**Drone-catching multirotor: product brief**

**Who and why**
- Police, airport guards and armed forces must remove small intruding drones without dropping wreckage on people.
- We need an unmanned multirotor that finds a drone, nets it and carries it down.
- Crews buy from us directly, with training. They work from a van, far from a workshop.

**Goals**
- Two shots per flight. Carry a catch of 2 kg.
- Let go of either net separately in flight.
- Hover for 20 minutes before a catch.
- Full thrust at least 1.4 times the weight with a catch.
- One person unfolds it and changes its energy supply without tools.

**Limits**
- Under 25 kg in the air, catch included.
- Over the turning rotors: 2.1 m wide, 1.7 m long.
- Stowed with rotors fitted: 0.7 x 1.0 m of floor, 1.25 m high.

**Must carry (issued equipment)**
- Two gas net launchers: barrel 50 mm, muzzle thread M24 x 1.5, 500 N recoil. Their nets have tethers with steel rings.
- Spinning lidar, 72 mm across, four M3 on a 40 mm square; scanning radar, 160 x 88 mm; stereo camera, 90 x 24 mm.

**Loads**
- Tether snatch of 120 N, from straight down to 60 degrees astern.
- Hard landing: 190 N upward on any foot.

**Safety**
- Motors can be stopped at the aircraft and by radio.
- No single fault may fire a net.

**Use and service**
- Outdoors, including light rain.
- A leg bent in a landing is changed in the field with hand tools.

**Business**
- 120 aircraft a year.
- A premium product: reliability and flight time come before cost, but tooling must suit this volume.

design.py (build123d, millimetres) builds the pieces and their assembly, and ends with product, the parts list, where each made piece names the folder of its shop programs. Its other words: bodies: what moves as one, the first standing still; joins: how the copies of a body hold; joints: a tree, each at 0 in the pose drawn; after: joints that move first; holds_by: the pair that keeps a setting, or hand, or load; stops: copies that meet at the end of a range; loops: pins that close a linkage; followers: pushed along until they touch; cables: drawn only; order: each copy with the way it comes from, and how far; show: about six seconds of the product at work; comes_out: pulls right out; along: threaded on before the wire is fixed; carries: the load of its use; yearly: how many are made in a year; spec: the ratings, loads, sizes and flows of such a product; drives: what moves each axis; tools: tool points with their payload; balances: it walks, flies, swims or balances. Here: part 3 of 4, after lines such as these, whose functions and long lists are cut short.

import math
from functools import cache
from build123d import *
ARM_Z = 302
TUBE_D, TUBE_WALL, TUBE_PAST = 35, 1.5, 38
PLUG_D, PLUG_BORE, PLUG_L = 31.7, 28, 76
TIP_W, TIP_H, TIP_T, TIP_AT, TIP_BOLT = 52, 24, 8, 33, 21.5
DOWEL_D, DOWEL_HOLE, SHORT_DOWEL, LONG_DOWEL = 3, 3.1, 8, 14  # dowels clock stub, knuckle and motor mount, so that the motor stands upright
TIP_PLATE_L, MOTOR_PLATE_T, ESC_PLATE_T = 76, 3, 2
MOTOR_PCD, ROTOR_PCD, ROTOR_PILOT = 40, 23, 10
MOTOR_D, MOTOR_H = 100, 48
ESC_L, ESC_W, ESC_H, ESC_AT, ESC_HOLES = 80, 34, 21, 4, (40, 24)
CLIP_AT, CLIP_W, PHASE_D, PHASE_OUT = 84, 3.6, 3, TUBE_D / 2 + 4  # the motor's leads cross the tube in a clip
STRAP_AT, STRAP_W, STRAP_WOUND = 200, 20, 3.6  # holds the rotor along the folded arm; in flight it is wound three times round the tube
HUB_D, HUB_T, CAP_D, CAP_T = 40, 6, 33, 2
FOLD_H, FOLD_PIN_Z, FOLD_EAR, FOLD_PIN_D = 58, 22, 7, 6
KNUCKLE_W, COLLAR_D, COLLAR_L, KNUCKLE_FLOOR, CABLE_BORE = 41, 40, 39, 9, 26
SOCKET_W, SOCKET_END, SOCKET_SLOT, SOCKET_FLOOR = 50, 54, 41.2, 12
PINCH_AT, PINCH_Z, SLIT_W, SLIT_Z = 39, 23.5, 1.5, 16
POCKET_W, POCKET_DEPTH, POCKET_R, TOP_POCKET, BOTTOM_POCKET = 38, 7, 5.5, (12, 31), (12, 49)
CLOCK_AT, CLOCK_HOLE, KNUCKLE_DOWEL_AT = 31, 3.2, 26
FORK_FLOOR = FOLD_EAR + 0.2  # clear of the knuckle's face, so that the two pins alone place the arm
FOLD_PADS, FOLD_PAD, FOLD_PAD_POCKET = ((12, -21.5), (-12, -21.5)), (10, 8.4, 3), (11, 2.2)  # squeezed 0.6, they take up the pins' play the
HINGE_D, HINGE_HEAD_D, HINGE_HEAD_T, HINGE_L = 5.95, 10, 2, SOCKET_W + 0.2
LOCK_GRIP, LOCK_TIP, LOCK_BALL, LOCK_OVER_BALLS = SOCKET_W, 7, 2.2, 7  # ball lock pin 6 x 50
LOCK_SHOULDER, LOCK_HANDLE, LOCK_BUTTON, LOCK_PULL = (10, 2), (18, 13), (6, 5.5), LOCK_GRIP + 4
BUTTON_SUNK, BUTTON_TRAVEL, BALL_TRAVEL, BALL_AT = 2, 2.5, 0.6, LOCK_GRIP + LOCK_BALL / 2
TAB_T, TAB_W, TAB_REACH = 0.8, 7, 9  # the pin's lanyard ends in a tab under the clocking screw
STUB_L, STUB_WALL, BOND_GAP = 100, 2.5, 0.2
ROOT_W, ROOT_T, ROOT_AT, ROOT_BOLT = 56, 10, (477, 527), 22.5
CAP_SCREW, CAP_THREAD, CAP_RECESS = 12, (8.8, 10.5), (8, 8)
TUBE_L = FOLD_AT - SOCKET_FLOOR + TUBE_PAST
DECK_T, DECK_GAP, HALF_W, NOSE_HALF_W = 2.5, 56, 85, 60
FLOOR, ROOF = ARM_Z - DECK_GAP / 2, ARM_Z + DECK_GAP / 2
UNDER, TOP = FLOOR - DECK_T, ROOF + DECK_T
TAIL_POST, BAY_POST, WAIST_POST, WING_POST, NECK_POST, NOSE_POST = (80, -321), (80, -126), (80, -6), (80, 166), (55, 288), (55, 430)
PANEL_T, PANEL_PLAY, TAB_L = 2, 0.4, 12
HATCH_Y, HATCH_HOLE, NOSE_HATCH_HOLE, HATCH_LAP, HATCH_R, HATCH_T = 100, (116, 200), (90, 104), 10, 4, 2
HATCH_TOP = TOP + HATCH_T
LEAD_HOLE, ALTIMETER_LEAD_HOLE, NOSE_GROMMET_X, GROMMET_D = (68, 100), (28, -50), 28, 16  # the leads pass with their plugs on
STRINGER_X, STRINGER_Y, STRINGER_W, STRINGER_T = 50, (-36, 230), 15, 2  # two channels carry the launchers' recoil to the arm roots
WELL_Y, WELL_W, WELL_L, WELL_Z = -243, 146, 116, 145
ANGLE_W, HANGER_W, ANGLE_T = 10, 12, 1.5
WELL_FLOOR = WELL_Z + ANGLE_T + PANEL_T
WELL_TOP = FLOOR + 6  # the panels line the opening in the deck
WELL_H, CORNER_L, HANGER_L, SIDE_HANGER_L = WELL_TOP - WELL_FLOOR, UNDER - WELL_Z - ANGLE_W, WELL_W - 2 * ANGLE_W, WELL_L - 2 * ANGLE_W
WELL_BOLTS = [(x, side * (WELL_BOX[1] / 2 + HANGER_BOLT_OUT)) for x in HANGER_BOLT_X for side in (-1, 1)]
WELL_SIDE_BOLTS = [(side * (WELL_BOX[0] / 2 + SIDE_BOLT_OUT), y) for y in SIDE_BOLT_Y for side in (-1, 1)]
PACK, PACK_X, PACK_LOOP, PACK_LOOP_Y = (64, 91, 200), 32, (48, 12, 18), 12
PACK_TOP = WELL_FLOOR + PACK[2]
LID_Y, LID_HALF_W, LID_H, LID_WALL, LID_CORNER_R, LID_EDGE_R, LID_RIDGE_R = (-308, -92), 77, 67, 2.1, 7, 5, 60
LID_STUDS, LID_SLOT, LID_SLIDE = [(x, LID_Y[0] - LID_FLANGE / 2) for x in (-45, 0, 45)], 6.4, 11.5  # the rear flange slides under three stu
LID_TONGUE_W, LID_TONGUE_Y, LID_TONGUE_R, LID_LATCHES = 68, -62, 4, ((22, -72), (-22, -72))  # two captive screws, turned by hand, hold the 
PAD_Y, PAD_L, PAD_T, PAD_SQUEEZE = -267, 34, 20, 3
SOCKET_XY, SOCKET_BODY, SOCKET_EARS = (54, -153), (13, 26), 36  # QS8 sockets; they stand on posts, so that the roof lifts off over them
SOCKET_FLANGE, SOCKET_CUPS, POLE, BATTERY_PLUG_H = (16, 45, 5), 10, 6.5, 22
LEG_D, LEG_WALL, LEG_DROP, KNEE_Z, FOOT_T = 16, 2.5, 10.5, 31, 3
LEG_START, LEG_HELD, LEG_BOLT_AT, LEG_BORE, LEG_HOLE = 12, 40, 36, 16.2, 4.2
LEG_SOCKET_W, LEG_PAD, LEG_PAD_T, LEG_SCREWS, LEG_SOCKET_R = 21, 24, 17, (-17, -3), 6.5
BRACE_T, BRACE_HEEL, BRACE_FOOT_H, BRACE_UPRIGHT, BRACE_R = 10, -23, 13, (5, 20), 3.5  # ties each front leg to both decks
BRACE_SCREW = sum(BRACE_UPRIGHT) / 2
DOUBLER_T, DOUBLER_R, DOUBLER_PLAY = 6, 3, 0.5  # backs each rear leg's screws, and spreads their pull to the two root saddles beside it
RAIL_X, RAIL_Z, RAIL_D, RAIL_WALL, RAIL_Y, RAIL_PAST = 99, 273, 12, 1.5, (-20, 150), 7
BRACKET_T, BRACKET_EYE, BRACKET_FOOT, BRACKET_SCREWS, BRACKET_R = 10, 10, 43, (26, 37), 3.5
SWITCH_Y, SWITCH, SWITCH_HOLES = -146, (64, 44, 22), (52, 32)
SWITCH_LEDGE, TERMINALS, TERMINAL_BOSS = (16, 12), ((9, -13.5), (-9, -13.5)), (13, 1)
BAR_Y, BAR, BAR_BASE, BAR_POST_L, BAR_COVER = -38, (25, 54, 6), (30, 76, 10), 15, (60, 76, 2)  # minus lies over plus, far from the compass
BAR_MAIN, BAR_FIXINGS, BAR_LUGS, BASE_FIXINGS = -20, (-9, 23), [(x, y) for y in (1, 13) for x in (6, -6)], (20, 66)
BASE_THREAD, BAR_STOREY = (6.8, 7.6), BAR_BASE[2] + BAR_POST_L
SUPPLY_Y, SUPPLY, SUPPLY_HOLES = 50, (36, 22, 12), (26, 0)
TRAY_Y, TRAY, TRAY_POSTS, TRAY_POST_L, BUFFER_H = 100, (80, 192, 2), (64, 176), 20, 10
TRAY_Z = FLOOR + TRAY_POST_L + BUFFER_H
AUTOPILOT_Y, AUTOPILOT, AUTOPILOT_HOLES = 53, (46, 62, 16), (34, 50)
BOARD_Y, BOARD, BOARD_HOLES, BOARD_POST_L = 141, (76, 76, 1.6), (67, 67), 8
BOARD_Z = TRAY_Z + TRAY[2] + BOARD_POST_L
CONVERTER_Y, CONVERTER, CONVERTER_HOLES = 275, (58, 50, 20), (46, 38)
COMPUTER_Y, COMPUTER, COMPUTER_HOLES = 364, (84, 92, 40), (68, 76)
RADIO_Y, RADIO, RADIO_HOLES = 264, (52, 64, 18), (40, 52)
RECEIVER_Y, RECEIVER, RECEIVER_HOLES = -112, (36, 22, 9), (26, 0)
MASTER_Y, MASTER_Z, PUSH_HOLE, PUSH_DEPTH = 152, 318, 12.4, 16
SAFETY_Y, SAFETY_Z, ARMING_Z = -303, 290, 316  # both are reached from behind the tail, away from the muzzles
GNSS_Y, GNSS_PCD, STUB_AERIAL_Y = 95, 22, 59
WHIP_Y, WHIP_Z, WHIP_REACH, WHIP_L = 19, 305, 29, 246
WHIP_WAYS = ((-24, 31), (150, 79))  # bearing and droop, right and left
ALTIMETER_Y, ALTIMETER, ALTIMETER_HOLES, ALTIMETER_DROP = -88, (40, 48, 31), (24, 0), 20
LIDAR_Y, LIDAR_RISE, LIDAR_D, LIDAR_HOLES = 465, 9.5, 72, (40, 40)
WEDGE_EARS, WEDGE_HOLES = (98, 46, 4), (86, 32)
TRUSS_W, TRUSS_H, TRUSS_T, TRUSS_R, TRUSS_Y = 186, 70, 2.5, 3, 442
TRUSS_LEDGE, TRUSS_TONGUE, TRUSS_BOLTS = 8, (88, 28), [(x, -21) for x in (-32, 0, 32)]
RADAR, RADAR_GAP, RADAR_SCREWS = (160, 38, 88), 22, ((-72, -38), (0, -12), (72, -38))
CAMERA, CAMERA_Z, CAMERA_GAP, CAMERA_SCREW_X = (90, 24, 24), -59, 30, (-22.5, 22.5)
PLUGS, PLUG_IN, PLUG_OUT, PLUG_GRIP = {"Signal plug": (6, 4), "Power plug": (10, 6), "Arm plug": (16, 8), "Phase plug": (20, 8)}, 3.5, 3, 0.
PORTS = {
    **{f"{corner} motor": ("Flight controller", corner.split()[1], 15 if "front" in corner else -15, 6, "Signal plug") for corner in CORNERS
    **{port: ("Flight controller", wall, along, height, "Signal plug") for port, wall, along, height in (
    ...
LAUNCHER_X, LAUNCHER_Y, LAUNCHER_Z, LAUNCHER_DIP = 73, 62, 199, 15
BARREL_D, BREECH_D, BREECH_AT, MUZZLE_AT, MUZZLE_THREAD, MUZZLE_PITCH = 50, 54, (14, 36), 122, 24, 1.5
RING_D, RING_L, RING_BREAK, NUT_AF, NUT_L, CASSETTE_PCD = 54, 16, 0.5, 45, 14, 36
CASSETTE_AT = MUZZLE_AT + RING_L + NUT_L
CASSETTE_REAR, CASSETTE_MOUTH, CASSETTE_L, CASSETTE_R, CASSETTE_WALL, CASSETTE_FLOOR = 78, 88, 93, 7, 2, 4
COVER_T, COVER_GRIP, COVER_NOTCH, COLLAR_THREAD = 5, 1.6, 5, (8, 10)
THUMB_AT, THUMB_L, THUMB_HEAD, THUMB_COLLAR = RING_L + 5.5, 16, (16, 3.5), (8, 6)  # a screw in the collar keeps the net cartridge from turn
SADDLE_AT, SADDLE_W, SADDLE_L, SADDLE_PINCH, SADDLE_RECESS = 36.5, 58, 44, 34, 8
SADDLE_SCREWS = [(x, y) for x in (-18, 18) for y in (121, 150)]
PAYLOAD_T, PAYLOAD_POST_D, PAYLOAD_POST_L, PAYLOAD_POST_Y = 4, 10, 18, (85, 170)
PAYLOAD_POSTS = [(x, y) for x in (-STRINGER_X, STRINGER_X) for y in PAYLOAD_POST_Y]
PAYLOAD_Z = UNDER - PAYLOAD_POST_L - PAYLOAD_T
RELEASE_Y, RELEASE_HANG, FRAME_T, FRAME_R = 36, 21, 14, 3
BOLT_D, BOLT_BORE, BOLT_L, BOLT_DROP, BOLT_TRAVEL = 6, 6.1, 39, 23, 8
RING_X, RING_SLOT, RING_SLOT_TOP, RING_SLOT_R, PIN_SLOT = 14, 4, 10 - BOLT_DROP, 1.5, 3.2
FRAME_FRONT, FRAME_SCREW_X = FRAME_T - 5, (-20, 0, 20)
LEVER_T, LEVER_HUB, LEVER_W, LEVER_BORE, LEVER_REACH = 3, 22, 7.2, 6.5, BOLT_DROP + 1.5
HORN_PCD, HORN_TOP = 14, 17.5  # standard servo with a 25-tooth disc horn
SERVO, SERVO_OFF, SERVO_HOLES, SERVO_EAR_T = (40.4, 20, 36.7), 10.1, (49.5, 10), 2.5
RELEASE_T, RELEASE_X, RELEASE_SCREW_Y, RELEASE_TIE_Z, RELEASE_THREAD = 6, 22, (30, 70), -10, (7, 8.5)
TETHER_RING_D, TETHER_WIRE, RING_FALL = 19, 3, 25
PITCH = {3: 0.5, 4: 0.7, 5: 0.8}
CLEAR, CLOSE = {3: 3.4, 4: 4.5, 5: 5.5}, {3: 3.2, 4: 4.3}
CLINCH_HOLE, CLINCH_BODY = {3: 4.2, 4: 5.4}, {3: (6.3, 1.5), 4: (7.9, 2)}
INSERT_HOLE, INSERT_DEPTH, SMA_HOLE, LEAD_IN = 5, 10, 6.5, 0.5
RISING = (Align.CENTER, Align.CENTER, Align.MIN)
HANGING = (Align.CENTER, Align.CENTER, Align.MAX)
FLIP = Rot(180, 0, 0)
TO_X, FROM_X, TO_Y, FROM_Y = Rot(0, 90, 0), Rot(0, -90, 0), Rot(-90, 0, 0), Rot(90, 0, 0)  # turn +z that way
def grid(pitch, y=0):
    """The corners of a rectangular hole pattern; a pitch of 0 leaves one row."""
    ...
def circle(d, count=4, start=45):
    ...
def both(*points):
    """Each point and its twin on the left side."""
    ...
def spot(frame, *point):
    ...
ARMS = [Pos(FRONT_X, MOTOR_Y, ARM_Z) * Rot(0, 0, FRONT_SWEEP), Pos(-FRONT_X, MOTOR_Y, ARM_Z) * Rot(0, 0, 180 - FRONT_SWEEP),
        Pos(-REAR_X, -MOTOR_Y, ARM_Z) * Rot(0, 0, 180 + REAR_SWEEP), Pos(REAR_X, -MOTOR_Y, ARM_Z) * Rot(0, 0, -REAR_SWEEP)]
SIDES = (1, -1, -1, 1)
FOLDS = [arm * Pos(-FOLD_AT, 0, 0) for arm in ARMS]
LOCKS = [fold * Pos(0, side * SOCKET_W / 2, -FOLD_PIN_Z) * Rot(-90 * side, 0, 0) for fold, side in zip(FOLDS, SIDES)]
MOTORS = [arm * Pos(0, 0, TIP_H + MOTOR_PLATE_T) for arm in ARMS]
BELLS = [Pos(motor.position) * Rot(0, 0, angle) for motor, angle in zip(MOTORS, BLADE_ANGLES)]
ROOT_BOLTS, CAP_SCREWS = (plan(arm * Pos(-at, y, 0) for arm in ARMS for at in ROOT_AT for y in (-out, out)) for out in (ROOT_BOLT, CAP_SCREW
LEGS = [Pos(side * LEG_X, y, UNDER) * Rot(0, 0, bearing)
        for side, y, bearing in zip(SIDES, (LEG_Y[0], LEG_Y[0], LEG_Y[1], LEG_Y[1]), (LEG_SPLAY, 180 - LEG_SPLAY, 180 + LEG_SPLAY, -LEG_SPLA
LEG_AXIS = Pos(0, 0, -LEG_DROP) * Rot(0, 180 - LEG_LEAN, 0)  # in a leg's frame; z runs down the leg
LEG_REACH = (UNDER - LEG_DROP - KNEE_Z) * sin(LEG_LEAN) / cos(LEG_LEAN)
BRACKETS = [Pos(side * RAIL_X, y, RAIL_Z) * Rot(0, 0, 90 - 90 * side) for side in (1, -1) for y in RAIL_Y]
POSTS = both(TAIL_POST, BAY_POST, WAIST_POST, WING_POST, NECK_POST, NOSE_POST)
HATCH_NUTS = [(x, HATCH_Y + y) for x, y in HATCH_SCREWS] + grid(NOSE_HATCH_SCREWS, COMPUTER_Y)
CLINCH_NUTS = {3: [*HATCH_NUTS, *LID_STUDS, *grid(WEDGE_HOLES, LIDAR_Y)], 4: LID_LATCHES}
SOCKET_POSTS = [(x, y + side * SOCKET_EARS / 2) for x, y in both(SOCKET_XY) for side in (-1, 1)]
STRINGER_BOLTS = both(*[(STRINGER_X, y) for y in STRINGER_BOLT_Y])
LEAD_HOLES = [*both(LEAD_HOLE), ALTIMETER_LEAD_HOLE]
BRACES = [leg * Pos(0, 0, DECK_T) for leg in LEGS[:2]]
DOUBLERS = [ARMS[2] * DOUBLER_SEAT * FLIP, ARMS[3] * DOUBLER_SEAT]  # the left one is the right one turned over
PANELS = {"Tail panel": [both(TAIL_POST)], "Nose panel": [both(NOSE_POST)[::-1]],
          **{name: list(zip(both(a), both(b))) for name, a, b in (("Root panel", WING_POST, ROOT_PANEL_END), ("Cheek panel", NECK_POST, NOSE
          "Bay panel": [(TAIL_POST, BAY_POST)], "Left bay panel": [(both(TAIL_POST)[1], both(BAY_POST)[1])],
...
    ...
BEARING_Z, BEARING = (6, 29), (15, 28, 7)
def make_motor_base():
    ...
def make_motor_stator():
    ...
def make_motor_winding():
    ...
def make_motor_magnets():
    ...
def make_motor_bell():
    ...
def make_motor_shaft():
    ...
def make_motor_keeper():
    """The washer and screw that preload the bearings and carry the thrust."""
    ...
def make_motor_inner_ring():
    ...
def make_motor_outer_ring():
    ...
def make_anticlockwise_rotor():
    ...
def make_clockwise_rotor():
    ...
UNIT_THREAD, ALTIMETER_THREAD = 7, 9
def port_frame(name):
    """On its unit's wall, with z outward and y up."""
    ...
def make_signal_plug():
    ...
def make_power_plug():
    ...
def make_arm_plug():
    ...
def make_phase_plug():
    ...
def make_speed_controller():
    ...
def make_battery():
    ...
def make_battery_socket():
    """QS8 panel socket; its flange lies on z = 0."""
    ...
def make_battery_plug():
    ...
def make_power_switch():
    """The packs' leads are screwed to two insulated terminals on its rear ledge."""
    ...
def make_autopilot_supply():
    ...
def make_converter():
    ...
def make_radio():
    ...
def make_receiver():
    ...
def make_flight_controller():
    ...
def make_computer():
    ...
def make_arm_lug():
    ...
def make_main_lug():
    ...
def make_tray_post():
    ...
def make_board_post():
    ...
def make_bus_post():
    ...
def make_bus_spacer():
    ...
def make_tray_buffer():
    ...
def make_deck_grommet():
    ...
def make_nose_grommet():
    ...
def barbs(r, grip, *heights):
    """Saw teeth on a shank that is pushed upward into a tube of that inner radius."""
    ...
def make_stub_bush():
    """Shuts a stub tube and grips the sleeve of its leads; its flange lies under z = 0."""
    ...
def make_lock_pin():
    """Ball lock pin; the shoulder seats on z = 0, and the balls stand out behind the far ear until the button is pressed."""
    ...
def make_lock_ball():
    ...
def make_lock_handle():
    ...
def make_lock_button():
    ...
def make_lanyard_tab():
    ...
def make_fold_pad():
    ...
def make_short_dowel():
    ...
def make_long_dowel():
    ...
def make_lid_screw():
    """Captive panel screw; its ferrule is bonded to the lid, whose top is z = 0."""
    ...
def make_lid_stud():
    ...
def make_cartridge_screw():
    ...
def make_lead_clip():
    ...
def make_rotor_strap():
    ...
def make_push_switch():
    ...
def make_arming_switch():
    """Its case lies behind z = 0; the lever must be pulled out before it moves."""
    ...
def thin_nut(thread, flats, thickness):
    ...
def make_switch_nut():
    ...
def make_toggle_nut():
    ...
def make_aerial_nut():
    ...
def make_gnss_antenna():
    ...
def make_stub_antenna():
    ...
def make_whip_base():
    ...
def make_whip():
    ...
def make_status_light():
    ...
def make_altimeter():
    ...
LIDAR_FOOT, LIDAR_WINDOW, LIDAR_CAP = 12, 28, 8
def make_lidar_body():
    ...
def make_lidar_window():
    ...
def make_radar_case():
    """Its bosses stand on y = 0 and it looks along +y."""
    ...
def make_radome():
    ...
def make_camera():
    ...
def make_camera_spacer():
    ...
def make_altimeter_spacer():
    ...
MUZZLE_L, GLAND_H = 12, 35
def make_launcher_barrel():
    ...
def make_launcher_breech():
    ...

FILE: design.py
def make_launcher_cap():
    with BuildPart() as cap:
        with BuildSketch():
            Circle(20)
            with PolarLocations(22, 6):
                Circle(6, mode=Mode.SUBTRACT)
        extrude(amount=BREECH_AT[0])
        chamfer(cap.faces().sort_by(Axis.Z)[0].edges(), 1)
    return cap.part


CARTRIDGE_L = CASSETTE_L - CASSETTE_FLOOR - COVER_T


def make_net_cartridge():
    with BuildPart() as cartridge:
        add(turned((7, -MUZZLE_L - CASSETTE_FLOOR), (MUZZLE_THREAD / 2, -MUZZLE_L - CASSETTE_FLOOR), (MUZZLE_THREAD / 2, 0), (14.5, 0), (14.5, 4), (36, 40),
                   (39, CARTRIDGE_L), (0, CARTRIDGE_L), (0, 0), (7, 0)))
        with Locations((0, 0, CARTRIDGE_L)):
            with PolarLocations(28, 4, start_angle=45):  # the mouths in which the net's padded corners lie
                Cylinder(7, 6, align=HANGING, mode=Mode.SUBTRACT)
    return cartridge.part


SERVO_UP, HORN_T = 10, 5


def make_servo_case():
    """Standard servo: the ears' underside is z = 0 and the shaft is z."""
    with BuildPart() as servo:
        with BuildSketch(Plane.XY.offset(SERVO_UP)):
            with Locations((SERVO_OFF, 0)):
                RectangleRounded(*SERVO[:2], 1.5)
        extrude(amount=-SERVO[2])
        with BuildSketch():
            with Locations((SERVO_OFF, 0)):
                RectangleRounded(SERVO_HOLES[0] + 7, SERVO[1] - 1, 2)
            holes(servo_ears(), CLEAR[3])
        extrude(amount=SERVO_EAR_T)
        Cylinder(6.5, SERVO_UP + 1.6, align=RISING)
        with Locations((0, 0, SERVO_UP - 4)):
            Cylinder(3, 6, align=RISING, mode=Mode.SUBTRACT)
    return servo.part


def make_servo_output():
    with BuildPart() as output:
        add(turned((0, SERVO_UP - 3.9), (2.95, SERVO_UP - 3.9), (2.95, HORN_TOP - HORN_T), (10, HORN_TOP - HORN_T), (10, HORN_TOP), (0, HORN_TOP)))
        with Locations(*circle(HORN_PCD)):
            Hole(3 / 2)
    return output.part


def make_tether_ring():
    with BuildPart() as ring:
        Torus(TETHER_RING_D / 2, TETHER_WIRE / 2)
    return ring.part


def make_foot():
    r, inner = LEG_D / 2, LEG_D / 2 - LEG_WALL
    return turned((0, 0), (r - 1, 0), (r, 1), (r, FOOT_T), (inner - 0.2, FOOT_T), *barbs(inner, 0.5, FOOT_T + 3, FOOT_T + 6, FOOT_T + 9), (0, FOOT_T + 11))


CUP_T = 2


def make_cup_washer():
    return turned((2.65, 0), (6.5, 0), (6.5, 3), (5.5, 6), (4.5, 6), (4.5, CUP_T), (2.65, CUP_T))


# ---- Standard fasteners: head diameter, head height and key; nuts by flats, metal height and whole height
CAP_HEADS = {3: (5.5, 3, 2.5), 4: (7, 4, 3), 5: (8.5, 5, 4)}
BUTTON_HEADS = {3: (5.7, 1.65, 2), 4: (7.6, 2.2, 2.5), 5: (9.5, 2.75, 3)}
LOCK_NUTS = {3: (5.5, 2.4, 4), 4: (7, 3.2, 5), 5: (8, 4.7, 6.2)}
WASHER_T = 0.8


@cache
def make_fastener(standard):
    kind, size = standard.split(" M")
    m, _, length = size.partition("x")
    m, length = int(m), float(length or 0)
    r = m / 2
    if kind == "ISO7089":
        return tube(9, (9 - 4.3) / 2, WASHER_T)
    if kind == "CLINCH":
        shank, (body, height) = CLINCH_HOLE[m] / 2, CLINCH_BODY[m]
        return turned((r, -0.9), (shank, -0.9), (shank, 0), (body / 2, 0), (body / 2, height), (r, height))
    if kind == "INSERT":
        return turned((r, -length), (r + 0.5, -length), (r + 0.5, 0), (r, 0))
    with BuildPart() as piece:
        if kind == "ISO10511":
            flats, metal, height = LOCK_NUTS[m]
            add(thin_nut(m, flats, metal))
            add(turned((r, metal), (0.47 * flats, metal), (0.4 * flats, height), (r, height)))
        else:
            d, height, key = {"ISO4762": CAP_HEADS, "ISO7380": BUTTON_HEADS, "ISO4026": {4: (4, 0, 2)}}[kind][m]
            head = {"ISO4762": ((d / 2, 0), (d / 2, 0.9 * height), (0.45 * d, height)), "ISO4026": (),
                    "ISO7380": ((d / 2, 0), (d / 2, 0.15 * height), (0.455 * d, 0.4 * height), (0.22 * d, height))}[kind]
            add(turned((0, -length), (0.76 * r, -length), (r, 0.12 * m - length), (r, 0), *head, (0, height)))
            with BuildSketch(Plane.XY.offset(height)):
                RegularPolygon(key / 2, 6, major_radius=False)
            extrude(amount=-0.6 * key, mode=Mode.SUBTRACT)
    return piece.part


# ---- Where each copy stands
def over(points, z, frames=(Location(),)):
    return [frame * Pos(x, y, z) for frame in frames for x, y in points]


def under(points, z, frames=(Location(),)):
    return [place * FLIP for place in over(points, z, frames)]


def each(frames, *places):
    return [frame * place for frame in frames for place in places]


BARS = [Pos(0, BAR_Y, FLOOR + storey * BAR_STOREY) for storey in (0, 1)]  # plus, minus
WELL = Pos(0, WELL_Y, 0)
WELL_ENDS, WELL_SIDES = ([WELL * Rot(0, 0, turn) * Pos(0, -out / 2, 0) for turn in (first, first + 180)] for first, out in ((0, WELL_L), (90, WELL_W)))  # y points inward
BAR_H = BAR_BASE[2] + BAR[2]
ESC_Z = -TIP_H - ESC_PLATE_T
RINGS = each([BOLT_AT], *[Pos(side * RING_X, 0, (BOLT_D + TETHER_WIRE - TETHER_RING_D) / 2) for side in (1, -1)])
MASTER = Pos(-WAIST_POST[0] - PANEL_T / 2, MASTER_Y, MASTER_Z) * FROM_X
SAFETY = Pos(-TAIL_POST[0] - PANEL_T / 2, SAFETY_Y, SAFETY_Z) * FROM_X
ARMING = Pos(-TAIL_POST[0] + PANEL_T / 2, SAFETY_Y, ARMING_Z) * FROM_X
SWITCH_LUGS = [Pos(x, SWITCH_Y + y, FLOOR + SWITCH_LEDGE[1] + TERMINAL_BOSS[1]) * Rot(0, 0, 180 * (x < 0)) for x, y in TERMINALS]
MAIN_LUGS = each(BARS, Pos(0, BAR_MAIN, BAR_H) * Rot(0, 0, -90)) + SWITCH_LUGS
TABS = [fold * Pos(CLOCK_AT, 0, POCKET_DEPTH - FOLD_H / 2) * Rot(0, 0, 90 * side) * FLIP for fold, side in zip(FOLDS, SIDES)]
SADDLE_HOLES = [(side * LAUNCHER_X + x, y) for side in (1, -1) for x, y in SADDLE_SCREWS]
LEG_FLANKS = each(LEGS, *[LEG_AXIS * Pos(0, 0, LEG_BOLT_AT) * turn * Pos(0, 0, LEG_SOCKET_W / 2) for turn in (TO_Y, FROM_Y)])
PINCHES = each(LAUNCHERS, Pos(0, SADDLE_PINCH, SADDLE_AT + SADDLE_L / 2))

PLACES = {
    "Lower deck": [Pos(0, 0, UNDER)],
    "Upper deck": [Pos(0, 0, ROOF)],
    "Deck post": over(POSTS + SOCKET_POSTS, FLOOR),
    "Stringer": [Pos(x, y, FLOOR) * Rot(0, 0, 90) for x, y in both((STRINGER_X, STRINGER_Y[0]))],
    **{name: [panel_frame(a, b) for a, b in runs] for name, runs in PANELS.items()},
    "Hatch": [Pos(0, HATCH_Y, TOP)],
    "Nose hatch": [Pos(0, COMPUTER_Y, TOP)],
    "Well floor": [WELL * Pos(0, 0, WELL_Z + ANGLE_T)],
    "Well end panel": each(WELL_ENDS, Pos(0, ANGLE_T, WELL_TOP - WELL_H / 2) * TO_Y),
    "Well side panel": each(WELL_SIDES, Pos(0, ANGLE_T, WELL_TOP - WELL_H / 2) * TO_Y),
    "Well end liner": each(WELL_ENDS, *[Pos(side * PACK_X, ANGLE_T + PANEL_T, WELL_TOP - WELL_H / 2) * TO_Y for side in (1, -1)]),
    "Well side liner": each(WELL_SIDES, Pos(0, ANGLE_T + PANEL_T, WELL_TOP - WELL_H / 2) * TO_Y),
    "Well end sill": each(WELL_ENDS, Pos(0, 0, WELL_Z)),
    "Well side sill": each(WELL_SIDES, Pos(0, 0, WELL_Z)),
    "Well corner": [wall * Pos(-width / 2, 0, UNDER - CORNER_L / 2) * TO_X for walls, width in ((WELL_ENDS, WELL_W), (WELL_SIDES, WELL_L)) for wall in walls],
    "Well hanger": each(WELL_ENDS, Pos(0, ANGLE_T, UNDER) * FLIP),
    "Well side hanger": each(WELL_SIDES, Pos(0, ANGLE_T, UNDER) * FLIP),
    "Battery lid": [Pos(0, 0, TOP)],
    "Lid stud": over(LID_STUDS, TOP),
    "Lid screw": over(LID_LATCHES, TOP + LID_WALL),
    "Battery pad": [place * Location(Plane.YZ) for place in over(both((PACK_X, PAD_Y)), PACK_TOP - PAD_SQUEEZE)],
    "Battery": over(both((PACK_X, WELL_Y)), WELL_FLOOR),
    "Battery socket": over(both(SOCKET_XY), ROOF),
    "Battery plug": over(both(SOCKET_XY), ROOF + SOCKET_FLANGE[2]),
    "Root saddle": under([(-at, 0) for at in ROOT_AT], 0, ARMS),
    "Root cap": over([(-at, 0) for at in ROOT_AT], 0, ARMS),
    "Stub tube": each(FOLDS, Pos(-KNUCKLE_FLOOR, 0, 0) * FROM_X),
    "Stub bush": each(FOLDS, Pos(-KNUCKLE_FLOOR - STUB_L, 0, 0) * TO_X),
    "Fold knuckle": FOLDS,
    "Fold socket": FOLDS,
    "Hinge pin": each(FOLDS, Pos(0, -SOCKET_W / 2, FOLD_PIN_Z) * FROM_Y),
    "Lock pin": LOCKS,
    "Lock handle": over([(0, 0)], LOCK_SHOULDER[1], LOCKS),
    "Lock button": over([(0, 0)], LOCK_SHOULDER[1] + LOCK_HANDLE[1] - BUTTON_SUNK, LOCKS),
    "Lock ball": each(LOCKS, *[Rot(0, 0, turn) * Pos((LOCK_OVER_BALLS - LOCK_BALL) / 2, 0, -BALL_AT) for turn in (0, 180)]),
    "Lanyard tab": TABS,
    "Fold pad": each(FOLDS, *[Pos(FORK_FLOOR + FOLD_PAD_POCKET[1], y, z) * TO_X for y, z in FOLD_PADS]),
    "Root dowel": each(ARMS, Pos(-ROOT_AT[0], 0, -DECK_GAP / 2)),
    "Knuckle dowel": each(FOLDS, Pos(-KNUCKLE_DOWEL_AT, 0, -COLLAR_D / 2)),
    "Tip dowel": each(ARMS, Pos(-TIP_AT, 0, TIP_H - SHORT_DOWEL)),
    "Cup washer": each(FOLDS, Pos(PINCH_AT, -SOCKET_W / 2, PINCH_Z) * FROM_Y),
    "Arm tube": each(FOLDS, Pos(SOCKET_FLOOR, 0, 0) * TO_X),
    "Tube plug": each(ARMS, Pos(TUBE_PAST - TUBE_L, 0, 0) * TO_X, Pos(TUBE_PAST - PLUG_L, 0, 0) * TO_X),
    "Lead clip": each(ARMS, Pos(-CLIP_AT, 0, 0)),
    "Rotor strap": each(ARMS, Pos(-STRAP_AT - STRAP_W / 2, 0, 0) * TO_X),
    "Tip saddle": over(both((TIP_AT, 0)), 0, ARMS),
    "Tip cap": under(both((TIP_AT, 0)), 0, ARMS),
    "Motor plate": each(ARMS, Pos(0, 0, TIP_H)),
    "Controller plate": each(ARMS, Pos(0, 0, ESC_Z)),
    "Speed controller": under([(-ESC_AT, 0)], ESC_Z, ARMS),
    **dict.fromkeys(("Motor base", "Motor stator", "Motor winding"), MOTORS),
    **dict.fromkeys(("Motor bell", "Motor magnets", "Motor shaft", "Motor keeper"), BELLS),
    **dict.fromkeys(("Motor inner ring", "Motor outer ring"), each(MOTORS, *[Pos(0, 0, z) for z in BEARING_Z])),
    "Anticlockwise rotor": each(BELLS[0::2], Pos(0, 0, MOTOR_H)),
    "Clockwise rotor": each(BELLS[1::2], Pos(0, 0, MOTOR_H)),
    "Rotor cap": each(BELLS, Pos(0, 0, MOTOR_H + HUB_T)),
    "Leg socket": LEGS,
    "Leg brace": BRACES,
    "Leg doubler": DOUBLERS,
    "Leg": LEGS,
    "Foot": each(LEGS, Pos(LEG_REACH, 0, -UNDER)),
    "Rail bracket": BRACKETS,
    "Side rail": [Pos(side * RAIL_X, RAIL_Y[0] - RAIL_PAST, RAIL_Z) * TO_Y for side in (1, -1)],
    "Power switch": [Pos(0, SWITCH_Y, FLOOR)],
    "Autopilot supply": [Pos(0, SUPPLY_Y, FLOOR)],
    "Converter": [Pos(0, CONVERTER_Y, FLOOR)],
    "Computer": [Pos(0, COMPUTER_Y, FLOOR)],
    "Radio": under([(0, RADIO_Y)], ROOF),
    "Receiver": under([(0, RECEIVER_Y)], ROOF),
    "Bus base": BARS,
    "Bus bar": each(BARS, Pos(0, 0, BAR_BASE[2])),
    "Arm lug": each(BARS, *[Pos(x, y, BAR_H) * Rot(0, 0, 180 * (x < 0)) for x, y in BAR_LUGS]),
    "Main lug": MAIN_LUGS,
    "Bus spacer": over(grid(BASE_FIXINGS), BAR_BASE[2], BARS[:1]),
    "Bus post": over(grid(BASE_FIXINGS), BAR_BASE[2], BARS[1:]),
    "Bus cover": each(BARS[1:], Pos(0, 0, BAR_STOREY)),
    "Tray post": over(grid(TRAY_POSTS, TRAY_Y), FLOOR),
    "Tray buffer": over(grid(TRAY_POSTS, TRAY_Y), FLOOR + TRAY_POST_L),
    "Avionics tray": [Pos(0, TRAY_Y, TRAY_Z)],
    "Flight controller": [Pos(0, AUTOPILOT_Y, TRAY_Z + TRAY[2])],
    "Board post": over(grid(BOARD_HOLES, BOARD_Y), TRAY_Z + TRAY[2]),
    "Payload board": [Pos(0, BOARD_Y, BOARD_Z)],
    "Deck grommet": over(LEAD_HOLES, FLOOR),
    "Nose grommet": [Pos(x, NOSE_POST[1] + PANEL_T / 2, ARM_Z) * TO_Y for x in (NOSE_GROMMET_X, -NOSE_GROMMET_X)],
    "Master switch": [MASTER],
    "Safety switch": [SAFETY],
    "Switch nut": under([(0, 0)], -PANEL_T, [MASTER, SAFETY]),
    "Arming switch": [ARMING],
    "Toggle nut": over([(0, 0)], PANEL_T, [ARMING]),
    "GNSS antenna": [Pos(0, GNSS_Y, HATCH_TOP)],
    "Stub antenna": [Pos(0, STUB_AERIAL_Y, HATCH_TOP)],
    "Whip base": WHIPS,
    "Whip": [Pos(spot(base, 0, 0, WHIP_REACH)) * Rot(0, 0, bearing) * Rot(0, 90 + droop, 0) for base, (bearing, droop) in zip(WHIPS, WHIP_WAYS)],
    "Aerial nut": under([(0, 0)], -PANEL_T, WHIPS) + under([(0, STUB_AERIAL_Y)], HATCH_TOP - HATCH_T),
    "Status light": [Pos(0, TAIL_POST[1] - PANEL_T / 2, ARM_Z) * FROM_Y],
    "Altimeter": under([(0, ALTIMETER_Y)], UNDER - ALTIMETER_DROP),
    "Altimeter spacer": under(grid(ALTIMETER_HOLES, ALTIMETER_Y), UNDER),
    "Sensor truss": [TRUSS],
    "Radar case": [HEAD],
    "Radome": [HEAD],
    "Camera": [HEAD * Pos(0, CAMERA_GAP, CAMERA_Z) * TO_Y],
    "Camera spacer": [HEAD * Pos(x, 0, CAMERA_Z) * TO_Y for x in CAMERA_SCREW_X],
    "Lidar wedge": [Pos(0, LIDAR_Y, TOP)],
    "Lidar body": [LIDAR],
    "Lidar window": [LIDAR * Pos(0, 0, LIDAR_FOOT)],
    "Payload plate": [Pos(0, 0, PAYLOAD_Z)],
    "Payload post": over(PAYLOAD_POSTS, UNDER - PAYLOAD_POST_L),
    **dict.fromkeys(("Launcher saddle", "Launcher barrel", "Launcher breech", "Launcher cap"), LAUNCHERS),
    "Cassette collar": each(LAUNCHERS, Pos(0, 0, MUZZLE_AT)),
    "Cartridge screw": each(LAUNCHERS, Pos(0, MUZZLE_THREAD / 2 + THUMB_L, MUZZLE_AT + THUMB_AT) * TO_Y),
    "Net cassette": each(LAUNCHERS, Pos(0, 0, CASSETTE_AT)),
    "Net cartridge": each(LAUNCHERS, Pos(0, 0, CASSETTE_AT + CASSETTE_FLOOR)),
    "Cassette cover": each(LAUNCHERS, Pos(0, 0, CASSETTE_AT + CASSETTE_L - COVER_T)),
    "Release frame": [RELEASE],
    "Release bracket": [RELEASE * Pos(RELEASE_X - RELEASE_T / 2, 0, 0) * Location(Plane.YZ)],
    "Servo case": [SERVO_AT],
    "Servo output": [SERVO_AT],
    "Release lever": [SERVO_AT * Pos(0, 0, HORN_TOP)],
    "Tether bolt": [BOLT_AT * TO_X],
    "Drive pin": [BOLT_AT * Pos(0, BOLT_D / 2 - LEAD_IN, 0) * FROM_Y],
    "Tether ring": each(RINGS, TO_X),
}

PLUGGED = {plug: [(port, k) for port, (unit, *_, kind) in PORTS.items() if kind == plug for k in range(len(PLACES[unit]))] for plug in PLUGS}  # port, and copy of its unit
PLACES.update({plug: [PLACES[PORTS[port][0]][k] * port_frame(port) for port, k in ports] for plug, ports in PLUGGED.items()})

# All screws are A2 stainless. One in a tapped hole has a locking patch to DIN 267-28, and a through bolt a nylon-insert nut.
FASTENERS = {
    "Root bolt": ("ISO4762 M4x30", over(ROOT_BOLTS, ROOF - CAP_RECESS[1])),
    "Cap screw": ("ISO4762 M4x10", over(CAP_SCREWS, TOP)),
    "Root screw": ("ISO4762 M4x12", under(ROOT_BOLTS, UNDER)),
    "Post screw": ("ISO7380 M3x10", under(POSTS, UNDER) + over(POSTS, TOP)),
    "Socket post screw": ("ISO7380 M3x10", under(SOCKET_POSTS, UNDER)),
    "Hatch screw": ("ISO7380 M3x6", over(HATCH_NUTS, HATCH_TOP)),
    "Clinch nut": ("CLINCH M3", under(CLINCH_NUTS[3], ROOF)),
    "Lid nut": ("CLINCH M4", under(CLINCH_NUTS[4], ROOF)),
    "Stringer screw": ("ISO7380 M4x12", over(STRINGER_BOLTS + PAYLOAD_POSTS, FLOOR + STRINGER_T)),
    "Stringer nut": ("ISO10511 M4", under(STRINGER_BOLTS, UNDER)),
    "Well bolt": ("ISO4762 M3x10", over(WELL_BOLTS, FLOOR, [WELL])),
    "Well nut": ("ISO10511 M3", under(WELL_BOLTS, UNDER - ANGLE_T, [WELL])),
    "Well side screw": ("ISO7380 M3x10", under(WELL_SIDE_BOLTS, UNDER - ANGLE_T, [WELL])),
    "Well side nut": ("ISO10511 M3", each(over(WELL_SIDE_BOLTS, FLOOR, [WELL]), Rot(0, 0, 30))),
    "Socket screw": ("ISO7380 M3x12", over(SOCKET_POSTS, ROOF + SOCKET_FLANGE[2])),
    "Hinge washer": ("ISO7089 M4", under([(0, 0)], -HINGE_L, PLACES["Hinge pin"])),
    "Hinge screw": ("ISO7380 M4x8", under([(0, 0)], -HINGE_L - WASHER_T, PLACES["Hinge pin"])),
    "Pinch bolt": ("ISO4762 M5x60", over([(0, 0)], CUP_T, PLACES["Cup washer"])),
    "Pinch nut": ("ISO10511 M5", under([(0, 0)], -SOCKET_W, PLACES["Cup washer"])),
    "Clocking screw": ("ISO4762 M3x8", over([(0, 0)], TAB_T, TABS)),
    "Plate screw": ("ISO4762 M3x10", over(TIP_HOLES, 0, MOTORS)),
    "Tip screw": ("ISO4762 M3x35", under(TIP_HOLES, ESC_Z, ARMS)),
    "Motor screw": ("ISO4762 M4x10", under(circle(MOTOR_PCD), TIP_H, ARMS)),
    "Controller screw": ("ISO7380 M3x8", over([(x - ESC_AT, y) for x, y in grid(ESC_HOLES)], -TIP_H, ARMS)),
    "Rotor screw": ("ISO4762 M3x16", over(circle(ROTOR_PCD), MOTOR_H + HUB_T + CAP_T, BELLS)),
    "Leg screw": ("ISO7380 M5x16", over([(x, 0) for x in LEG_SCREWS], DECK_T + DOUBLER_T, LEGS[2:])),
    "Brace bolt": ("ISO4762 M5x25", over([(x, 0) for x in LEG_SCREWS], BRACE_FOOT_H, BRACES)),
    "Brace screw": ("ISO7380 M5x12", over([(BRACE_SCREW, 0)], DECK_GAP + DECK_T, BRACES)),
    "Leg washer": ("ISO7089 M4", LEG_FLANKS),
    "Leg bolt": ("ISO7380 M4x30", over([(0, 0)], WASHER_T, LEG_FLANKS[0::2])),
    "Leg nut": ("ISO10511 M4", over([(0, 0)], WASHER_T, LEG_FLANKS[1::2])),
    "Bracket screw": ("ISO4762 M3x10", over([(-x, 0) for x in BRACKET_SCREWS], FLOOR - RAIL_Z, BRACKETS)),
    "Rail screw": ("ISO4026 M4x4", under([(0, 0)], -RAIL_D / 2 - 4, BRACKETS)),
    "Unit screw": ("ISO7380 M3x8", under(grid(SWITCH_HOLES, SWITCH_Y) + grid(CONVERTER_HOLES, CONVERTER_Y) + grid(SUPPLY_HOLES, SUPPLY_Y)
                                         + grid(COMPUTER_HOLES, COMPUTER_Y) + grid(TRAY_POSTS, TRAY_Y), UNDER)),
    "Base screw": ("ISO4762 M3x45", under(grid(BASE_FIXINGS), -DECK_T, BARS[:1])),
    "Cover screw": ("ISO7380 M3x6", over(grid(BASE_FIXINGS), BAR_STOREY + BAR_COVER[2], BARS[1:])),
    "Bar screw": ("ISO7380 M3x12", over([(0, y) for y in BAR_FIXINGS], BAR_H, BARS)),
    "Arm lug screw": ("ISO7380 M4x6", over(BAR_LUGS, BAR_H + 1, BARS)),
    "Main lug screw": ("ISO7380 M5x6", over([(0, 0)], 1, MAIN_LUGS)),
    "Radio screw": ("ISO7380 M3x8", over(grid(RADIO_HOLES, RADIO_Y) + grid(RECEIVER_HOLES, RECEIVER_Y), TOP)),
    "Tray screw": ("ISO7380 M3x6", over(grid(TRAY_POSTS, TRAY_Y), TRAY_Z + TRAY[2])),
    "Autopilot screw": ("ISO7380 M3x8", under(grid(AUTOPILOT_HOLES, AUTOPILOT_Y), TRAY_Z)),
    "Board screw": ("ISO7380 M3x5", under(grid(BOARD_HOLES, BOARD_Y), TRAY_Z) + over(grid(BOARD_HOLES, BOARD_Y), BOARD_Z + BOARD[2])),
    "Antenna screw": ("ISO7380 M3x8", under([(x, GNSS_Y + y) for x, y in circle(GNSS_PCD, 3, 90)], HATCH_TOP - HATCH_T)),
    "Altimeter screw": ("ISO4762 M3x30", over(grid(ALTIMETER_HOLES, ALTIMETER_Y), FLOOR)),
    "Truss bolt": ("ISO4762 M3x10", over(TRUSS_BOLTS, DECK_T, [TRUSS])),
    "Truss nut": ("ISO10511 M3", under(TRUSS_BOLTS, -TRUSS_T, [TRUSS])),
    "Radar screw": ("ISO7380 M4x10", [HEAD * Pos(x, -TRUSS_T, z) * FROM_Y for x, z in RADAR_SCREWS]),
    "Camera screw": ("ISO4762 M3x40", [HEAD * Pos(x, -TRUSS_T, CAMERA_Z) * FROM_Y for x in CAMERA_SCREW_X]),
    "Lidar screw": ("ISO7380 M3x8", under(grid(LIDAR_HOLES), -LIDAR_GRIP, [LIDAR])),
    "Wedge screw": ("ISO7380 M3x10", over(grid(WEDGE_HOLES, LIDAR_Y), TOP + WEDGE_EARS[2])),
    "Payload screw": ("ISO4762 M4x10", under(PAYLOAD_POSTS, PAYLOAD_Z)),
    "Saddle insert": ("INSERT M4x8", over(SADDLE_HOLES, PAYLOAD_Z)),
    "Saddle screw": ("ISO7380 M4x10", over(SADDLE_HOLES, PAYLOAD_Z + PAYLOAD_T)),
    "Saddle bolt": ("ISO4762 M4x50", each(PINCHES, Pos(SADDLE_W / 2 - SADDLE_RECESS, 0, 0) * TO_X)),
    "Saddle nut": ("ISO10511 M4", each(PINCHES, Pos(SADDLE_RECESS - SADDLE_W / 2, 0, 0) * FROM_X * Rot(0, 0, 30))),
    "Cassette screw": ("ISO4762 M3x10", over(circle(CASSETTE_PCD), CASSETTE_AT + CASSETTE_FLOOR, LAUNCHERS)),
    "Release screw": ("ISO7380 M3x10", over(RELEASE_SCREWS, PAYLOAD_Z + PAYLOAD_T)),
    "Tie screw": ("ISO7380 M3x20", [RELEASE * Pos(RELEASE_X, FRAME_FRONT - FRAME_T, RELEASE_TIE_Z) * FROM_Y]),
    "Servo screw": ("ISO4762 M3x8", under(servo_ears(), 0, [SERVO_AT])),
    "Lever screw": ("ISO7380 M3x8", over(circle(HORN_PCD), HORN_TOP + LEVER_T, [SERVO_AT])),
}
PLACES.update({name: places for name, (_, places) in FASTENERS.items()})


def placed(name, piece):
    return [place * piece for place in PLACES[name]]


def fasteners(name):
    return placed(name, make_fastener(FASTENERS[name][0]))


if __name__ == "__main__":
    assembly = Compound(children=[
        *placed("Lower deck", make_lower_deck()),  # Lower deck
        *placed("Upper deck", make_upper_deck()),  # Upper deck
        *placed("Deck post", make_deck_post()),  # Deck post
        *placed("Stringer", make_stringer()),  # Stringer
        *placed("Tail panel", make_tail_panel()),  # Tail panel
        *placed("Nose panel", make_nose_panel()),  # Nose panel
        *placed("Bay panel", make_bay_panel()),  # Bay panel
        *placed("Left bay panel", make_left_bay_panel()),  # Left bay panel
        *placed("Root panel", make_root_panel()),  # Root panel
        *placed("Cheek panel", make_cheek_panel()),  # Cheek panel
        *placed("Right waist panel", make_right_waist_panel()),  # Right waist panel
        *placed("Left waist panel", make_left_waist_panel()),  # Left waist panel
        *placed("Hatch", make_hatch()),  # Hatch
        *placed("Nose hatch", make_nose_hatch()),  # Nose hatch
        *placed("Well floor", make_well_floor()),  # Well floor
        *placed("Well end panel", make_well_end_panel()),  # Well end panel
        *placed("Well side panel", make_well_side_panel()),  # Well side panel
        *placed("Well end liner", make_well_end_liner()),  # Well end liner
        *placed("Well side liner", make_well_side_liner()),  # Well side liner
        *placed("Well end sill", make_well_end_sill()),  # Well end sill
        *placed("Well side sill", make_well_side_sill()),  # Well side sill
        *placed("Well corner", make_well_corner()),  # Well corner
        *placed("Well hanger", make_well_hanger()),  # Well hanger
        *placed("Well side hanger", make_well_side_hanger()),  # Well side hanger
        *placed("Battery lid", make_battery_lid()),  # Battery lid
        *placed("Lid stud", make_lid_stud()),  # Lid stud
        *placed("Lid screw", make_lid_screw()),  # Lid screw
        *placed("Battery pad", make_battery_pad()),  # Battery pad
        *placed("Battery", make_battery()),  # Battery
        *placed("Battery socket", make_battery_socket()),  # Battery socket
        *placed("Battery plug", make_battery_plug()),  # Battery plug
        *placed("Root saddle", make_root_saddle()),  # Root saddle
        *placed("Root cap", make_root_cap()),  # Root cap
        *placed("Stub tube", make_stub_tube()),  # Stub tube
        *placed("Stub bush", make_stub_bush()),  # Stub bush
        *placed("Fold knuckle", make_fold_knuckle()),  # Fold knuckle
        *placed("Fold socket", make_fold_socket()),  # Fold socket
        *placed("Hinge pin", make_hinge_pin()),  # Hinge pin
        *placed("Lock pin", make_lock_pin()),  # Lock pin
        *placed("Lock handle", make_lock_handle()),  # Lock handle
        *placed("Lock button", make_lock_button()),  # Lock button
        *placed("Lock ball", make_lock_ball()),  # Lock ball
        *placed("Lanyard tab", make_lanyard_tab()),  # Lanyard tab
        *placed("Fold pad", make_fold_pad()),  # Fold pad
        *placed("Root dowel", make_long_dowel()),  # Root dowel
        *placed("Knuckle dowel", make_short_dowel()),  # Knuckle dowel
        *placed("Tip dowel", make_short_dowel()),  # Tip dowel
        *placed("Cup washer", make_cup_washer()),  # Cup washer
        *placed("Arm tube", make_arm_tube()),  # Arm tube
        *placed("Tube plug", make_tube_plug()),  # Tube plug
        *placed("Lead clip", make_lead_clip()),  # Lead clip
        *placed("Rotor strap", make_rotor_strap()),  # Rotor strap
        *placed("Tip saddle", make_tip_saddle()),  # Tip saddle
        *placed("Tip cap", make_tip_cap()),  # Tip cap
        *placed("Motor plate", make_motor_plate()),  # Motor plate
        *placed("Controller plate", make_controller_plate()),  # Controller plate
        *placed("Speed controller", make_speed_controller()),  # Speed controller
        *placed("Motor base", make_motor_base()),  # Motor base
        *placed("Motor stator", make_motor_stator()),  # Motor stator
        *placed("Motor winding", make_motor_winding()),  # Motor winding
        *placed("Motor bell", make_motor_bell()),  # Motor bell
        *placed("Motor magnets", make_motor_magnets()),  # Motor magnets
        *placed("Motor shaft", make_motor_shaft()),  # Motor shaft
        *placed("Motor keeper", make_motor_keeper()),  # Motor keeper
        *placed("Motor inner ring", make_motor_inner_ring()),  # Motor inner ring
        *placed("Motor outer ring", make_motor_outer_ring()),  # Motor outer ring
        *placed("Anticlockwise rotor", make_anticlockwise_rotor()),  # Anticlockwise rotor
        *placed("Clockwise rotor", make_clockwise_rotor()),  # Clockwise rotor
        *placed("Rotor cap", make_rotor_cap()),  # Rotor cap
        *placed("Leg socket", make_leg_socket()),  # Leg socket
        *placed("Leg brace", make_leg_brace()),  # Leg brace
        *placed("Leg doubler", make_leg_doubler()),  # Leg doubler
        *placed("Leg", make_leg()),  # Leg
        *placed("Foot", make_foot()),  # Foot
        *placed("Rail bracket", make_rail_bracket()),  # Rail bracket
        *placed("Side rail", make_side_rail()),  # Side rail
        *placed("Power switch", make_power_switch()),  # Power switch
        *placed("Autopilot supply", make_autopilot_supply()),  # Autopilot supply
        *placed("Converter", make_converter()),  # Converter
        *placed("Computer", make_computer()),  # Computer
        *placed("Radio", make_radio()),  # Radio
        *placed("Receiver", make_receiver()),  # Receiver
        *placed("Bus base", make_bus_base()),  # Bus base
        *placed("Bus bar", make_bus_bar()),  # Bus bar
        *placed("Arm lug", make_arm_lug()),  # Arm lug
        *placed("Main lug", make_main_lug()),  # Main lug
        *placed("Bus spacer", make_bus_spacer()),  # Bus spacer
        *placed("Bus post", make_bus_post()),  # Bus post
        *placed("Bus cover", make_bus_cover()),  # Bus cover
        *placed("Tray post", make_tray_post()),  # Tray post
        *placed("Tray buffer", make_tray_buffer()),  # Tray buffer
        *placed("Avionics tray", make_avionics_tray()),  # Avionics tray
        *placed("Flight controller", make_flight_controller()),  # Flight controller
        *placed("Board post", make_board_post()),  # Board post
        *placed("Payload board", make_payload_board()),  # Payload board
        *placed("Deck grommet", make_deck_grommet()),  # Deck grommet
        *placed("Nose grommet", make_nose_grommet()),  # Nose grommet
        *placed("Master switch", make_push_switch()),  # Master switch
        *placed("Safety switch", make_push_switch()),  # Safety switch
        *placed("Switch nut", make_switch_nut()),  # Switch nut
        *placed("Arming switch", make_arming_switch()),  # Arming switch
        *placed("Toggle nut", make_toggle_nut()),  # Toggle nut
        *placed("GNSS antenna", make_gnss_antenna()),  # GNSS antenna
        *placed("Stub antenna", make_stub_antenna()),  # Stub antenna
        *placed("Whip base", make_whip_base()),  # Whip base
        *placed("Whip", make_whip()),  # Whip
        *placed("Aerial nut", make_aerial_nut()),  # Aerial nut
        *placed("Status light", make_status_light()),  # Status light
        *placed("Altimeter", make_altimeter()),  # Altimeter
        *placed("Altimeter spacer", make_altimeter_spacer()),  # Altimeter spacer
        *placed("Sensor truss", make_sensor_truss()),  # Sensor truss
        *placed("Radar case", make_radar_case()),  # Radar case
        *placed("Radome", make_radome()),  # Radome
        *placed("Camera", make_camera()),  # Camera
        *placed("Camera spacer", make_camera_spacer()),  # Camera spacer
        *placed("Lidar wedge", make_lidar_wedge()),  # Lidar wedge
        *placed("Lidar body", make_lidar_body()),  # Lidar body
        *placed("Lidar window", make_lidar_window()),  # Lidar window
        *placed("Payload plate", make_payload_plate()),  # Payload plate
        *placed("Payload post", make_payload_post()),  # Payload post
        *placed("Launcher saddle", make_launcher_saddle()),  # Launcher saddle
        *placed("Launcher barrel", make_launcher_barrel()),  # Launcher barrel
        *placed("Launcher breech", make_launcher_breech()),  # Launcher breech
        *placed("Launcher cap", make_launcher_cap()),  # Launcher cap
        *placed("Cassette collar", make_cassette_collar()),  # Cassette collar
        *placed("Cartridge screw", make_cartridge_screw()),  # Cartridge screw
        *placed("Net cassette", make_net_cassette()),  # Net cassette
        *placed("Net cartridge", make_net_cartridge()),  # Net cartridge
        *placed("Cassette cover", make_cassette_cover()),  # Cassette cover
        *placed("Release frame", make_release_frame()),  # Release frame
        *placed("Release bracket", make_release_bracket()),  # Release bracket
        *placed("Servo case", make_servo_case()),  # Servo case
        *placed("Servo output", make_servo_output()),  # Servo output
        *placed("Release lever", make_release_lever()),  # Release lever
        *placed("Tether bolt", make_tether_bolt()),  # Tether bolt
        *placed("Drive pin", make_long_dowel()),  # Drive pin
        *placed("Tether ring", make_tether_ring()),  # Tether ring
        *placed("Signal plug", make_signal_plug()),  # Signal plug
        *placed("Power plug", make_power_plug()),  # Power plug
        *placed("Arm plug", make_arm_plug()),  # Arm plug
        *placed("Phase plug", make_phase_plug()),  # Phase plug
        *fasteners("Root bolt"),  # Root bolt
        *fasteners("Cap screw"),  # Cap screw
        *fasteners("Root screw"),  # Root screw
        *fasteners("Post screw"),  # Post screw
        *fasteners("Socket post screw"),  # Socket post screw
        *fasteners("Hatch screw"),  # Hatch screw
        *fasteners("Clinch nut"),  # Clinch nut
        *fasteners("Lid nut"),  # Lid nut
        *fasteners("Stringer screw"),  # Stringer screw
        *fasteners("Stringer nut"),  # Stringer nut
        *fasteners("Well bolt"),  # Well bolt
        *fasteners("Well nut"),  # Well nut
        *fasteners("Well side screw"),  # Well side screw
        *fasteners("Well side nut"),  # Well side nut
        *fasteners("Socket screw"),  # Socket screw
        *fasteners("Hinge washer"),  # Hinge washer
        *fasteners("Hinge screw"),  # Hinge screw
        *fasteners("Pinch bolt"),  # Pinch bolt
        *fasteners("Pinch nut"),  # Pinch nut
        *fasteners("Clocking screw"),  # Clocking screw
        *fasteners("Plate screw"),  # Plate screw
        *fasteners("Tip screw"),  # Tip screw
        *fasteners("Motor screw"),  # Motor screw
        *fasteners("Controller screw"),  # Controller screw
        *fasteners("Rotor screw"),  # Rotor screw
        *fasteners("Leg screw"),  # Leg screw
        *fasteners("Brace bolt"),  # Brace bolt
        *fasteners("Brace screw"),  # Brace screw
        *fasteners("Leg washer"),  # Leg washer
        *fasteners("Leg bolt"),  # Leg bolt
        *fasteners("Leg nut"),  # Leg nut
        *fasteners("Bracket screw"),  # Bracket screw
        *fasteners("Rail screw"),  # Rail screw
        *fasteners("Unit screw"),  # Unit screw
        *fasteners("Base screw"),  # Base screw
        *fasteners("Cover screw"),  # Cover screw
        *fasteners("Bar screw"),  # Bar screw
        *fasteners("Arm lug screw"),  # Arm lug screw
        *fasteners("Main lug screw"),  # Main lug screw
        *fasteners("Radio screw"),  # Radio screw
        *fasteners("Tray screw"),  # Tray screw
        *fasteners("Autopilot screw"),  # Autopilot screw
        *fasteners("Board screw"),  # Board screw
        *fasteners("Antenna screw"),  # Antenna screw
        *fasteners("Altimeter screw"),  # Altimeter screw
        *fasteners("Truss bolt"),  # Truss bolt
        *fasteners("Truss nut"),  # Truss nut
        *fasteners("Radar screw"),  # Radar screw
        *fasteners("Camera screw"),  # Camera screw
        *fasteners("Lidar screw"),  # Lidar screw
        *fasteners("Wedge screw"),  # Wedge screw
        *fasteners("Payload screw"),  # Payload screw
        *fasteners("Saddle insert"),  # Saddle insert
        *fasteners("Saddle screw"),  # Saddle screw
        *fasteners("Saddle bolt"),  # Saddle bolt
        *fasteners("Saddle nut"),  # Saddle nut
        *fasteners("Cassette screw"),  # Cassette screw
        *fasteners("Release screw"),  # Release screw
        *fasteners("Tie screw"),  # Tie screw
        *fasteners("Servo screw"),  # Servo screw
        *fasteners("Lever screw"),  # Lever screw
    ])


# ---- The product
def copies(name, part=0, parts=1):
    """The names of a piece's copies, or of one equal share of them."""
    count = len(PLACES[name]) // parts
    return [f"{name}-{part * count + k + 1}" for k in range(count)]


def corner(k, *names):
    return [copy for name in names for copy in copies(name, k, 4)]


def every(*names):
    return [copy for name in names for copy in copies(name)]


def rounded(vector):
    return [round(v, 4) for v in vector]


def heading(frame, *way):
    return rounded(spot(frame, *way) - frame.position)


def rotor_copy(k):
    return f"{('Anticlockwise', 'Clockwise')[k % 2]} rotor-{k // 2 + 1}"


def made(material, finish, **more):
    return {"material": material, "finish": finish, **more}


def bought(name, material, finish, grams, **more):
    return {"bought": name, "material": material, "finish": finish, "grams": grams, **more}


def thread(male, d, start, end, pitch=None):
    return {"male": male, "d": d, "pitch": pitch or PITCH[d], "from": list(start), "to": list(end)}


def base_threads(points, depth=UNIT_THREAD, d=3, z=0):
    return [thread(False, d, (x, y, z), (x, y, z + depth)) for x, y in points]


ALLOY, LAMINATE = "aluminium 6061-T6", "phenolic laminate"
BLACK, CARBON, BLUE = "#1c1d21 anodised aluminium", "#2b2d33 plastic", "#1f6fc4 anodised aluminium"
MOTOR = "brushless outrunner motor 8714, 100 x 48, 100 KV, 36N42P, 12S, 36 A, 1600 W"
LAUNCHER = "CO2 net launcher 50 x 134 with 12 V 1 A solenoid valve"
SERVO_UNIT = "hobby servo standard 60 g, digital, 180 deg, 2 N m at 6.8 V, 2.6 A at stall, with disc horn"
LOCK_UNIT = "ball lock pin 6 x 50, round handle, stainless, 16 kN double shear"
LIDAR_UNIT, RADAR_UNIT = "spinning lidar 72 x 48, 32 beams, 12 V 16 W", "K-band scanning radar 160 x 88, 12 V 35 W"
WHIP_UNIT, PLUG_PAIR = "swivel whip antenna 275, 2.4 GHz, SMA bulkhead", "QS8-S anti-spark plug and panel socket, 110 A, 180 A peak"
SMA_PITCH = 25.4 / 36

MADE = {
    **dict.fromkeys(("Lower deck", "Upper deck", "Root saddle", "Root cap", "Stub tube", "Fold knuckle", "Fold socket", "Arm tube", "Tip saddle", "Tip cap",
                     "Motor plate", "Controller plate", "Rotor cap", "Leg socket", "Rail bracket", "Side rail", "Leg", "Payload plate", "Release bracket",
                     "Release frame", "Leg brace"), made(ALLOY, BLACK)),
    **dict.fromkeys(("Well corner", "Well end sill", "Well side sill", "Well hanger", "Well side hanger", "Stringer"), made("aluminium 6063-T6", BLACK)),
    **dict.fromkeys((*PANELS, "Well floor", "Well end panel", "Well side panel", "Hatch", "Nose hatch", "Avionics tray", "Bus base", "Bus cover"), made(LAMINATE, CARBON)),
    **dict.fromkeys(("Deck post", "Release lever"), made(ALLOY, "aluminium")),
    "Battery lid": made("ABS", "#2b2d33 paint"),
    **dict.fromkeys(("Lidar wedge", "Launcher saddle"), made("ASA", CARBON)),
    "Net cassette": made("ASA", "#45474e plastic"),
    "Cassette collar": made(ALLOY, "aluminium", threads=[thread(False, MUZZLE_THREAD, (0, 0, 0), (0, 0, RING_L + NUT_L), MUZZLE_PITCH)]),
    "Payload post": made(ALLOY, BLUE),
    "Sensor truss": made("aluminium 5052-H32", BLACK),
    **dict.fromkeys(("Hinge pin", "Tether bolt"), made("stainless steel 303", "stainless steel")),
    "Tube plug": made("PA6", "black plastic"),
    "Bus bar": made("brass C360", "brass"),
    **dict.fromkeys(("Well end liner", "Well side liner", "Battery pad", "Cassette cover"), made("foam", "dark grey foam")),
    "Payload board": made("FR4", "green"),
    "Leg doubler": made(ALLOY, BLACK),
}
BOUGHT = {
    "Motor base": bought(MOTOR, "aluminium", BLACK, 80, threads=base_threads(circle(MOTOR_PCD), 7, 4)),
    "Motor stator": bought(MOTOR, "electrical steel", "steel", 160),
    "Motor winding": bought(MOTOR, "copper", "copper", 65),
    "Motor outer ring": bought(MOTOR, "bearing steel", "steel", 12),
    "Motor inner ring": bought(MOTOR, "bearing steel", "steel", 5),
    "Motor bell": bought(MOTOR, "aluminium", BLACK, 70, threads=base_threads(circle(ROTOR_PCD), -10.5, 3, MOTOR_H)),
    "Motor magnets": bought(MOTOR, "neodymium magnets in a steel ring", "nickel", 105),
    "Motor shaft": bought(MOTOR, "stainless steel", "stainless steel", 30),
    "Motor keeper": bought(MOTOR, "stainless steel", "stainless steel", 6),
    "Anticlockwise rotor": bought("carbon propeller 28 x 9.2 inch, CCW", "carbon fibre", "#1e2026 plastic", 85),
    "Clockwise rotor": bought("carbon propeller 28 x 9.2 inch, CW", "carbon fibre", "#1e2026 plastic", 85),
    "Speed controller": bought("brushless speed controller 80 A, 12S, potted, with heat sink and sockets", "aluminium", BLACK, 110, threads=base_threads(grid(ESC_HOLES))),
    "Battery": bought("high-energy lithium polymer battery pack 6S 22.2 V 30 Ah 5C, with protection board, thermistor and lifting loop", "lithium polymer cells", "#30343c plastic", 2350),
    "Battery socket": bought(PLUG_PAIR, "brass contacts in nylon", "black plastic", 18),
